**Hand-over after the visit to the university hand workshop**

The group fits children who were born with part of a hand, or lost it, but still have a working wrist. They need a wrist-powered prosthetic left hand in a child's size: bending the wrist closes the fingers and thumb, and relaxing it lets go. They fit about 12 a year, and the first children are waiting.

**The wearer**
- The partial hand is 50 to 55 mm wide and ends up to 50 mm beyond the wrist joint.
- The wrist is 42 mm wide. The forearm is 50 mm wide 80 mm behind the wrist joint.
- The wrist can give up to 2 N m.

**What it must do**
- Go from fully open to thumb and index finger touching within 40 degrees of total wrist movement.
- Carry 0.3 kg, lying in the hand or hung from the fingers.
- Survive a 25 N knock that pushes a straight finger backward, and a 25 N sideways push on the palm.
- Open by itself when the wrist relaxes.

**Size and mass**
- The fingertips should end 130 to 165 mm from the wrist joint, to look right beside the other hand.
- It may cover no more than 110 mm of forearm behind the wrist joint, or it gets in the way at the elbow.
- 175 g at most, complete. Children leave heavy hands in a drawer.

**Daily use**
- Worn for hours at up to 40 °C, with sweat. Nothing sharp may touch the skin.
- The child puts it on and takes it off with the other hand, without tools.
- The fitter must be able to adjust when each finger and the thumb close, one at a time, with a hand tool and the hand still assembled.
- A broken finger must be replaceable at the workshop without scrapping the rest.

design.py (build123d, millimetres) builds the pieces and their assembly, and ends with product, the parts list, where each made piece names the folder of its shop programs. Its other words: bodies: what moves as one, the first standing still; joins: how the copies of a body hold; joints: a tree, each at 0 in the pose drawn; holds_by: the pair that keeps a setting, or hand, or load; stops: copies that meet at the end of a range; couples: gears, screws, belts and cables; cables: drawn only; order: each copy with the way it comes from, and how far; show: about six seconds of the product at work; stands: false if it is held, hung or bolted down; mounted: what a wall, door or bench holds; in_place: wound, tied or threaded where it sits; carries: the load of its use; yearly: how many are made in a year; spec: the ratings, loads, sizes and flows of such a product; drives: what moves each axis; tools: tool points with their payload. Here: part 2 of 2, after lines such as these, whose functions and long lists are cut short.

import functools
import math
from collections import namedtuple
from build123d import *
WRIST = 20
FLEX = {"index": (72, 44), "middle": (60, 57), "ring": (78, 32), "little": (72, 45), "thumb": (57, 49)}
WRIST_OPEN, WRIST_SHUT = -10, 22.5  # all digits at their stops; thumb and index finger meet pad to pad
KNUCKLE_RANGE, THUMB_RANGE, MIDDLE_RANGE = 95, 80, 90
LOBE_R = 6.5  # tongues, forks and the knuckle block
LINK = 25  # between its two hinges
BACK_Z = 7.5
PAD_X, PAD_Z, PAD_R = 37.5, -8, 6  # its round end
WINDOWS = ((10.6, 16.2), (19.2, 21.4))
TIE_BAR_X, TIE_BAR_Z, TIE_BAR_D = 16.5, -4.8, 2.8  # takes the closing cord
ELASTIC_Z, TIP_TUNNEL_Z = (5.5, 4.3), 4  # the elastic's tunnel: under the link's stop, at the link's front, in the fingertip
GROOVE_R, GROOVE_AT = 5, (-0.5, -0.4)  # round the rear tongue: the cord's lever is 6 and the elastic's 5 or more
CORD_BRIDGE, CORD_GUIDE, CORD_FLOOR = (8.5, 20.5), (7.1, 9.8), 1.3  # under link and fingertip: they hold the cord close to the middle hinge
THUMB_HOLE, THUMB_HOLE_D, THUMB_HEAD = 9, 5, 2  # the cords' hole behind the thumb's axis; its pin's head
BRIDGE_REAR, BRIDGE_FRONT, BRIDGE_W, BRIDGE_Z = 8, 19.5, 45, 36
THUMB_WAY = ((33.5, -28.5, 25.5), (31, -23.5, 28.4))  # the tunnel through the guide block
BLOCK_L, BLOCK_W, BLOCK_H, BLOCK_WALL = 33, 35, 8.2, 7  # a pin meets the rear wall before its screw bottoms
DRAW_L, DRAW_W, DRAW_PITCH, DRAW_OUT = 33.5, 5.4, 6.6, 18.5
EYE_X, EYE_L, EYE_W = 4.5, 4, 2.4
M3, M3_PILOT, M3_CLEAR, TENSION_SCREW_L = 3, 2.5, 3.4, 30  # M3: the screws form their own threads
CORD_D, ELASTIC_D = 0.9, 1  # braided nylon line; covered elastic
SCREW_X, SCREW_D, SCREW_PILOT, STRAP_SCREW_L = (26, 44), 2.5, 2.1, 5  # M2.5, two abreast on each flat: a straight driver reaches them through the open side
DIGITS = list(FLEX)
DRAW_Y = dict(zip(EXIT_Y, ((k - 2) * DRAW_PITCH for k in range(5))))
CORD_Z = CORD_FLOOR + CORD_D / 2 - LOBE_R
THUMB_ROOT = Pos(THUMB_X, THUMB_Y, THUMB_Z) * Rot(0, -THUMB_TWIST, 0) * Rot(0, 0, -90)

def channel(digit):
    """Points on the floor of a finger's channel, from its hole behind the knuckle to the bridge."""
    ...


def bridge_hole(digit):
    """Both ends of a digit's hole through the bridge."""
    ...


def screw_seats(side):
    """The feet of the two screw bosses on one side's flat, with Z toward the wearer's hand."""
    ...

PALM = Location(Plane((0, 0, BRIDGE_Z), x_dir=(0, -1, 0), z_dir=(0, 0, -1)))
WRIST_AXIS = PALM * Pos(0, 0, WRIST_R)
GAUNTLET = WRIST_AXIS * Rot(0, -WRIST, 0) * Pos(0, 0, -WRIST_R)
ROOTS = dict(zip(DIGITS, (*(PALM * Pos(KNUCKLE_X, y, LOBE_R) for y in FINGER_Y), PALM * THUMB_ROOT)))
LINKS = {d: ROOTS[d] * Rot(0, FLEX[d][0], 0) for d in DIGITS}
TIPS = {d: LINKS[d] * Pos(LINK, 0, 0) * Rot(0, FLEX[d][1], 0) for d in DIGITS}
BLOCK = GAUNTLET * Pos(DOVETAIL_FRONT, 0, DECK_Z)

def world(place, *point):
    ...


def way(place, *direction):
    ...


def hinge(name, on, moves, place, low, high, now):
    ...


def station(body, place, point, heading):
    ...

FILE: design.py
def over_palm(digit, side):
    """From the bridge's rear face along a digit's channel to the hole behind its hinge; cord and elastic lie side by side."""
    front, rear = (p + Vector(0, side, -0.6) for p in bridge_hole(digit))
    if digit == "thumb":
        low, high = (Vector(p) for p in THUMB_WAY)
        line = [p + Vector(side, side / 2, 0) for p in (high, low)]
        line.insert(0, (front + line[0]) / 2)
        line.append((THUMB_ROOT * Pos(-THUMB_HOLE, side, 10)).position)
    else:
        line = [p + Vector(0, side, 0.8) for p in channel(digit)[-2:0:-1]]
        line.append(channel(digit)[0] + Vector(-1.8, side, 2.4))
    line = [rear, front, *line]
    ahead = [Vector(1, 0, 0), Vector(1, 0, 0), *(b - a for a, b in zip(line[1:], line[3:])), Vector(0, -0.6, -1) if digit == "thumb" else Vector(1, 0, -1)]
    return [station("palm", PALM, tuple(p), h) for p, h in zip(line, ahead)]


def closing_cord(digit):
    """Hitched through its tensioner pin's eye, over the wrist and the palm, round the back of the tongue, through the link, over the guide, to the bar in the fingertip."""
    eye, link, tip, wrap = BLOCK * Pos(DRAW_OUT, DRAW_Y[digit], BLOCK_H / 2), f"{digit} link", f"{digit} tip", GROOVE_R + 0.6
    hitch = [((6, 0, 0.2), (-1, 0, 0.3)), ((-1.2, 0, 3.5), (-1, 0, 0)), ((-EYE_X - 0.2, 0, 0), (0, 0, -1)), ((-1.2, 0, -3.5), (1, 0, 0)), ((6, 0, -0.8), (1, 0, 0))]
    return {"d": CORD_D, "finish": "white plastic", "through": [
        *(station("gauntlet", eye, *h) for h in hitch), *over_palm(digit, -0.55),
        station("palm", ROOTS[digit], (GROOVE_AT[0] - wrap - 0.1, -0.3, 0), (0.1, 0, -1)),
        station(link, LINKS[digit], (GROOVE_AT[0], 0, GROOVE_AT[1] - wrap), (1, 0, 0)),
        *(station(link, LINKS[digit], (x, 0, CORD_Z + 0.1), (1, 0, 0)) for x in CORD_BRIDGE),
        station(tip, TIPS[digit], (sum(CORD_GUIDE) / 2, 0, CORD_Z + 0.1), (1, 0, 0)),
        station(tip, TIPS[digit], (TIE_BAR_X - TIE_BAR_D / 2, 0, TIE_BAR_Z), (1, 0, 0))]}


def elastic(digit):
    """Tied round the bridge, along the same channel, under the bar, through the link, and round the bar between the fingertip's windows."""
    link, tip, rear = f"{digit} link", f"{digit} tip", bridge_hole(digit)[1]
    top = BRIDGE_Z - 4 * (rear.Y / (BRIDGE_W / 2)) ** 2 + 0.9
    y, bar = rear.Y + 0.55, (WINDOWS[0][1] + WINDOWS[1][0]) / 2
    tie = [((BRIDGE_FRONT + 3.5, y, rear.Z + 0.8), (-0.5, 0, 1)), ((BRIDGE_FRONT - 1, y, top), (-1, 0, 0)), ((BRIDGE_REAR, y, top), (-1, 0, 0)),
           ((BRIDGE_REAR - 3, y, (top + rear.Z - 0.6) / 2), (0, 0, -1))]
    if digit in BRIDGE_TAILS:  # the knot's cut end stands up in front of the bridge
        tie[:1] = [((BRIDGE_FRONT + 6, y + 1.5, BRIDGE_TAILS[digit]), (0.2, 0, -1)), ((BRIDGE_FRONT + 4, y, rear.Z + 1.5), (-1, 0, 0)),
                   ((BRIDGE_FRONT + 1.2, y, top - 1.3), (-0.5, 0, 1))]
    knot = [((WINDOWS[0][0], 0, TIP_TUNNEL_Z), (1, 0, 0)), ((bar, 0, 3.2), (1, 0, 0)), ((bar + 2.7, 0, 5.7), (0, 0, 1)), ((bar, 0, BACK_Z + 0.7), (-1, 0, 0))]
    return {"d": ELASTIC_D, "finish": "white plastic", "through": [
        *(station("palm", PALM, *t) for t in tie), *over_palm(digit, 0.55),
        station("palm", ROOTS[digit], (-7.5, 0.3, 6.1) if digit == "thumb" else (-3.5, 0.3, 6.5), (1, 0, -0.6)),
        station(link, LINKS[digit], (0, 0, ELASTIC_Z[0] - 0.3), (1, 0, 0)),
        station(link, LINKS[digit], (LINK + 2, 0, ELASTIC_Z[1]), (1, 0, 0)),
        station(link, LINKS[digit], (LINK + 5.8, 0, ELASTIC_Z[1] - 0.1), (1, 0, -0.6)),
        station(tip, TIPS[digit], (LOBE_R + 1.5, 0, TIP_TUNNEL_Z), (1, 0, 0)),
        *(station(tip, TIPS[digit], *k) for k in (*knot, *TAILS.get(digit, [((bar - 4, 0.8, 5.5), (-0.5, 0, -1))])))]}


def copies(piece, count):
    return [f"{piece}-{k + 1}" for k in range(count)]


def printed(name):
    return {"folder": name.lower().replace(" ", "_"), "material": "PLA", "finish": "white plastic"}


def forming_screw(name, d, pitch, length, material, finish, grams):
    return {"bought": name, "material": material, "finish": finish, "grams": grams,
            "threads": [{"male": True, "d": d, "pitch": -pitch, "from": [0, 0, 0], "to": [0, 0, -length]}]}


TAILS = {"little": [((14.5, 4, BACK_Z + 1), (0, 1, 0)), ((12, 12, 6), (-0.8, 1, -0.4))], "thumb": [((14, 0, BACK_Z + 1.6), (-1, 0, 0.5)), ((12, 0, BACK_Z + 4), (0, 0, 1))]}
BRIDGE_TAILS = {"index": 40, "middle": 37.5}  # their heights
NUMBER = {d: k + 1 for k, d in enumerate(DIGITS)}
BASE = {d: "thumb base" if d == "thumb" else f"{d} knuckle" for d in DIGITS}
BASE_RANGE = {d: THUMB_RANGE if d == "thumb" else KNUCKLE_RANGE for d in DIGITS}
OUTWARD = {1: way(PALM, 0, 1, 0), 2: way(PALM, 0, -1, 0)}

product = {
    "name": "Wrist-powered prosthetic hand, left, child's size",
    "yearly": 12,
    "pieces": {
        **{name: printed(name) for name in ("Gauntlet", "Palm", "Link", "Fingertip", "Finger pin", "Knuckle pin", "Thumb pin", "Wrist pin", "Wrist cap",
                                            "Tensioner block", "Tensioner pin", "Retention clip")},
        "Palm strap": {"folder": "palm_strap", "material": "fabric", "finish": "black fabric"},
        "Palm tab": {"folder": "palm_tab", "material": "fabric", "finish": "black fabric"},
        "Palm pad": {"folder": "palm_pad", "material": "foam", "finish": "white foam"},
        "Gauntlet pad": {"folder": "gauntlet_pad", "material": "foam", "finish": "white foam"},
        "Forearm strap": {"bought": "hook-and-loop strap 51 mm, hooks and loops on one face", "material": "fabric", "finish": "black fabric", "grams": 5},
        "Strap loop": {"bought": "rectangular strap loop for 38 mm tape", "material": "acetal (POM)", "finish": "black plastic", "grams": 1},
        "Tensioner screw": forming_screw(f"DIN 7500 C M3x{TENSION_SCREW_L} thread-forming pan head screw", M3, 0.5, TENSION_SCREW_L, "bolt steel 23MnB4", "blackened steel", 1.6),
        **dict.fromkeys(("Strap screw", "Tab screw"), forming_screw(f"M{SCREW_D}x{STRAP_SCREW_L} thread-forming wafer head screw", SCREW_D, 0.45, STRAP_SCREW_L,
                                                                    "stainless steel 304", "stainless steel", 0.4)),
    },
    "bodies": {
        "gauntlet": ["Gauntlet-1"],
        "palm": ["Palm-1", *copies("Knuckle pin", 2), "Thumb pin-1", "Palm pad-1", "Palm strap-1", "Palm tab-1", "Strap loop-1", *copies("Strap screw", 2), *copies("Tab screw", 2)],
        **{f"{d} link": [f"Link-{n}"] for d, n in NUMBER.items()},
        **{f"{d} tip": [f"Fingertip-{n}", f"Finger pin-{n}"] for d, n in NUMBER.items()},
    },
    "joins": [
        *([f"Finger pin-{n}", f"Fingertip-{n}", "snap"] for n in NUMBER.values()),
        *([pin, "Palm-1", "snap"] for pin in (*copies("Knuckle pin", 2), "Thumb pin-1")),
        *([f"Wrist cap-{n}", f"Wrist pin-{n}", "snap"] for n in (1, 2)),
        ["Retention clip-1", "Gauntlet-1", "snap"],
        ["Palm pad-1", "Palm-1", "glue"], ["Gauntlet pad-1", "Gauntlet-1", "glue"],  # by their own adhesive
        ["Forearm strap-1", "Gauntlet-1", "tie"],  # looped round the bar under each lower slot and shut by its own hooks
        ["Strap loop-1", "Palm strap-1", "linked"],  # the loop's other bar is captive in the tab's eye, which the tab screws shut
    ],
    # The wrist's range is its working stroke, from the digits' stops to the pinch. There the pads of thumb and index finger close on each other
    # within 12 degrees of head-on, which friction holds, and more bend only tightens their cords. The hinge has no stop of its own:
    # it swings on to 45 back with slack cords
    "joints": [
        {**hinge("wrist", "gauntlet", "palm", WRIST_AXIS, WRIST_OPEN, WRIST_SHUT, WRIST), "holds_by": "hand"},
        *(hinge(BASE[d], "palm", f"{d} link", LINKS[d], 0, BASE_RANGE[d], FLEX[d][0]) for d in DIGITS),
        *(hinge(f"{d} middle", f"{d} link", f"{d} tip", TIPS[d], 0, MIDDLE_RANGE, FLEX[d][1]) for d in DIGITS),
    ],
    "stops": [
        {"joint": "wrist", "at": WRIST_SHUT - WRIST, "between": ["Fingertip-1", "Fingertip-5"]},
        *({"joint": BASE[d], "at": -FLEX[d][0], "between": [f"Link-{n}", "Palm-1"]} for d, n in NUMBER.items()),
        *({"joint": f"{d} middle", "at": -FLEX[d][1], "between": [f"Fingertip-{n}", f"Link-{n}"]} for d, n in NUMBER.items()),
    ],
    "couples": [
        *({"follows": BASE[d], "drive": "wrist", "ratio": FLEX[d][0] / (WRIST - WRIST_OPEN), "cable": True} for d in DIGITS),
        *({"follows": f"{d} middle", "drive": "wrist", "ratio": FLEX[d][1] / (WRIST - WRIST_OPEN), "cable": True} for d in DIGITS),
    ],
    "drives": [],  # body-powered: the wearer's wrist is the only input
    # There is no supply, motor, sensor or board. Five nylon cords, rated 356 N, close the digits, and hold each tensioner screw's head
    # on the block. Five elastics, tied at 1.5 times their free length for about 2 N, open them. The knots are drawn as loops
    "cables": [*(closing_cord(d) for d in DIGITS), *(elastic(d) for d in DIGITS)],
    # The elastics are tied once the digits are pinned, and the cords once the clip is in.
    "order": [
        *({"group": d, "steps": [{"put": [f"Fingertip-{n}"]},
                                 {"put": [f"Link-{n}"], "from": way(LINKS[d], -1, 0, 0), "travel": 20},
                                 {"put": [f"Finger pin-{n}"], "from": way(TIPS[d], 0, 1, 0), "travel": 15}]} for d, n in NUMBER.items()),
        {"group": "tensioner", "steps": [
            {"put": ["Tensioner block-1"]},
            {"put": copies("Tensioner pin", 5), "from": way(GAUNTLET, 1, 0, 0), "travel": 20},
            {"put": copies("Tensioner screw", 5), "from": way(GAUNTLET, -1, 0, 0), "travel": 35}]},
        {"group": "hand", "steps": [
            {"put": ["Palm-1"]},
            {"put": ["@thumb"], "from": way(LINKS["thumb"], 1, 0, 0), "travel": 20},
            {"put": ["Thumb pin-1"], "from": way(ROOTS["thumb"], 0, 1, 0), "travel": 25},
            *({"put": [f"@{d}"], "from": way(LINKS[d], 1, 0, 0), "travel": 20} for d in DIGITS[:4]),
            *({"put": [f"Knuckle pin-{n}"], "from": OUTWARD[n], "travel": 35} for n in (1, 2)),
            # Both tapes are screwed down while they hang open, the tab folded round the loop; the pad then covers the screws, and the wearer shuts the strap
            {"put": ["Palm strap-1"], "in_place": "threaded"},
            *({"put": [screw], "from": way(PALM * seat, 0, 0, 1), "travel": 12} for screw, seat in zip(copies("Strap screw", 2), screw_seats(1))),
            {"put": ["Palm tab-1"], "in_place": "threaded"},
            {"put": ["Strap loop-1"], "in_place": "threaded"},
            *({"put": [screw], "from": way(PALM * seat, 0, 0, 1), "travel": 12} for screw, seat in zip(copies("Tab screw", 2), screw_seats(-1))),
            {"put": ["Palm pad-1"], "from": way(PALM, -1, 0, 0), "travel": 60}]},
        {"put": ["Gauntlet-1"]},
        {"put": ["Gauntlet pad-1"], "from": way(GAUNTLET, 0, 0, -1), "travel": 35},
        {"put": ["@hand"], "from": way(PALM, 1, 0, 0), "travel": 30},
        *({"put": [f"Wrist pin-{n}"], "from": OUTWARD[n], "travel": 18} for n in (1, 2)),
        *({"put": [f"Wrist cap-{n}"], "from": OUTWARD[3 - n], "travel": 10} for n in (1, 2)),
        {"put": ["@tensioner"], "from": way(GAUNTLET, -1, 0, 0), "travel": 75},
        {"put": ["Retention clip-1"], "from": way(GAUNTLET, -1, 0, 0), "travel": 25},
        {"put": ["Forearm strap-1"], "in_place": "threaded"},
    ],
    "show": [
        {"move": {"wrist": WRIST_OPEN - WRIST}, "seconds": 1.5},
        {"move": {"wrist": WRIST_SHUT - WRIST}, "seconds": 1.5},
        {"move": {"wrist": WRIST_OPEN - WRIST}, "seconds": 1.5},
        {"move": {"wrist": 0}, "seconds": 1.5},
    ],
    "tools": [{"on": "Palm-1", "at": world(PALM, 55, 0, -35), "payload_kg": 0.3}],  # an estimate, for what lies in the hand or hangs in the fingers; bare tips hold half of it upright
    "carries": [{"on": ["Palm-1"], "newtons": 3}],
    "spec": {
        "grams": 150,
        # 2 N m at the wrist is 80 N of cord; about half of it reaches the first finger that meets the work.
        "work": [{"drive": "wrist", "by": "hand", "out": "index knuckle", "travel": FLEX["index"][0] * (WRIST_SHUT - WRIST_OPEN) / (WRIST - WRIST_OPEN), "newtons": 150}],
        "loads": [{"on": "Fingertip-2", "newtons": 25, "way": way(TIPS["middle"], 0, 0, 1), "at": world(TIPS["middle"], PAD_X, 0, PAD_Z - PAD_R)}],
    },
    "stands": False,
    "mounted": ["Gauntlet-1"],  # strapped to the wearer's forearm
}
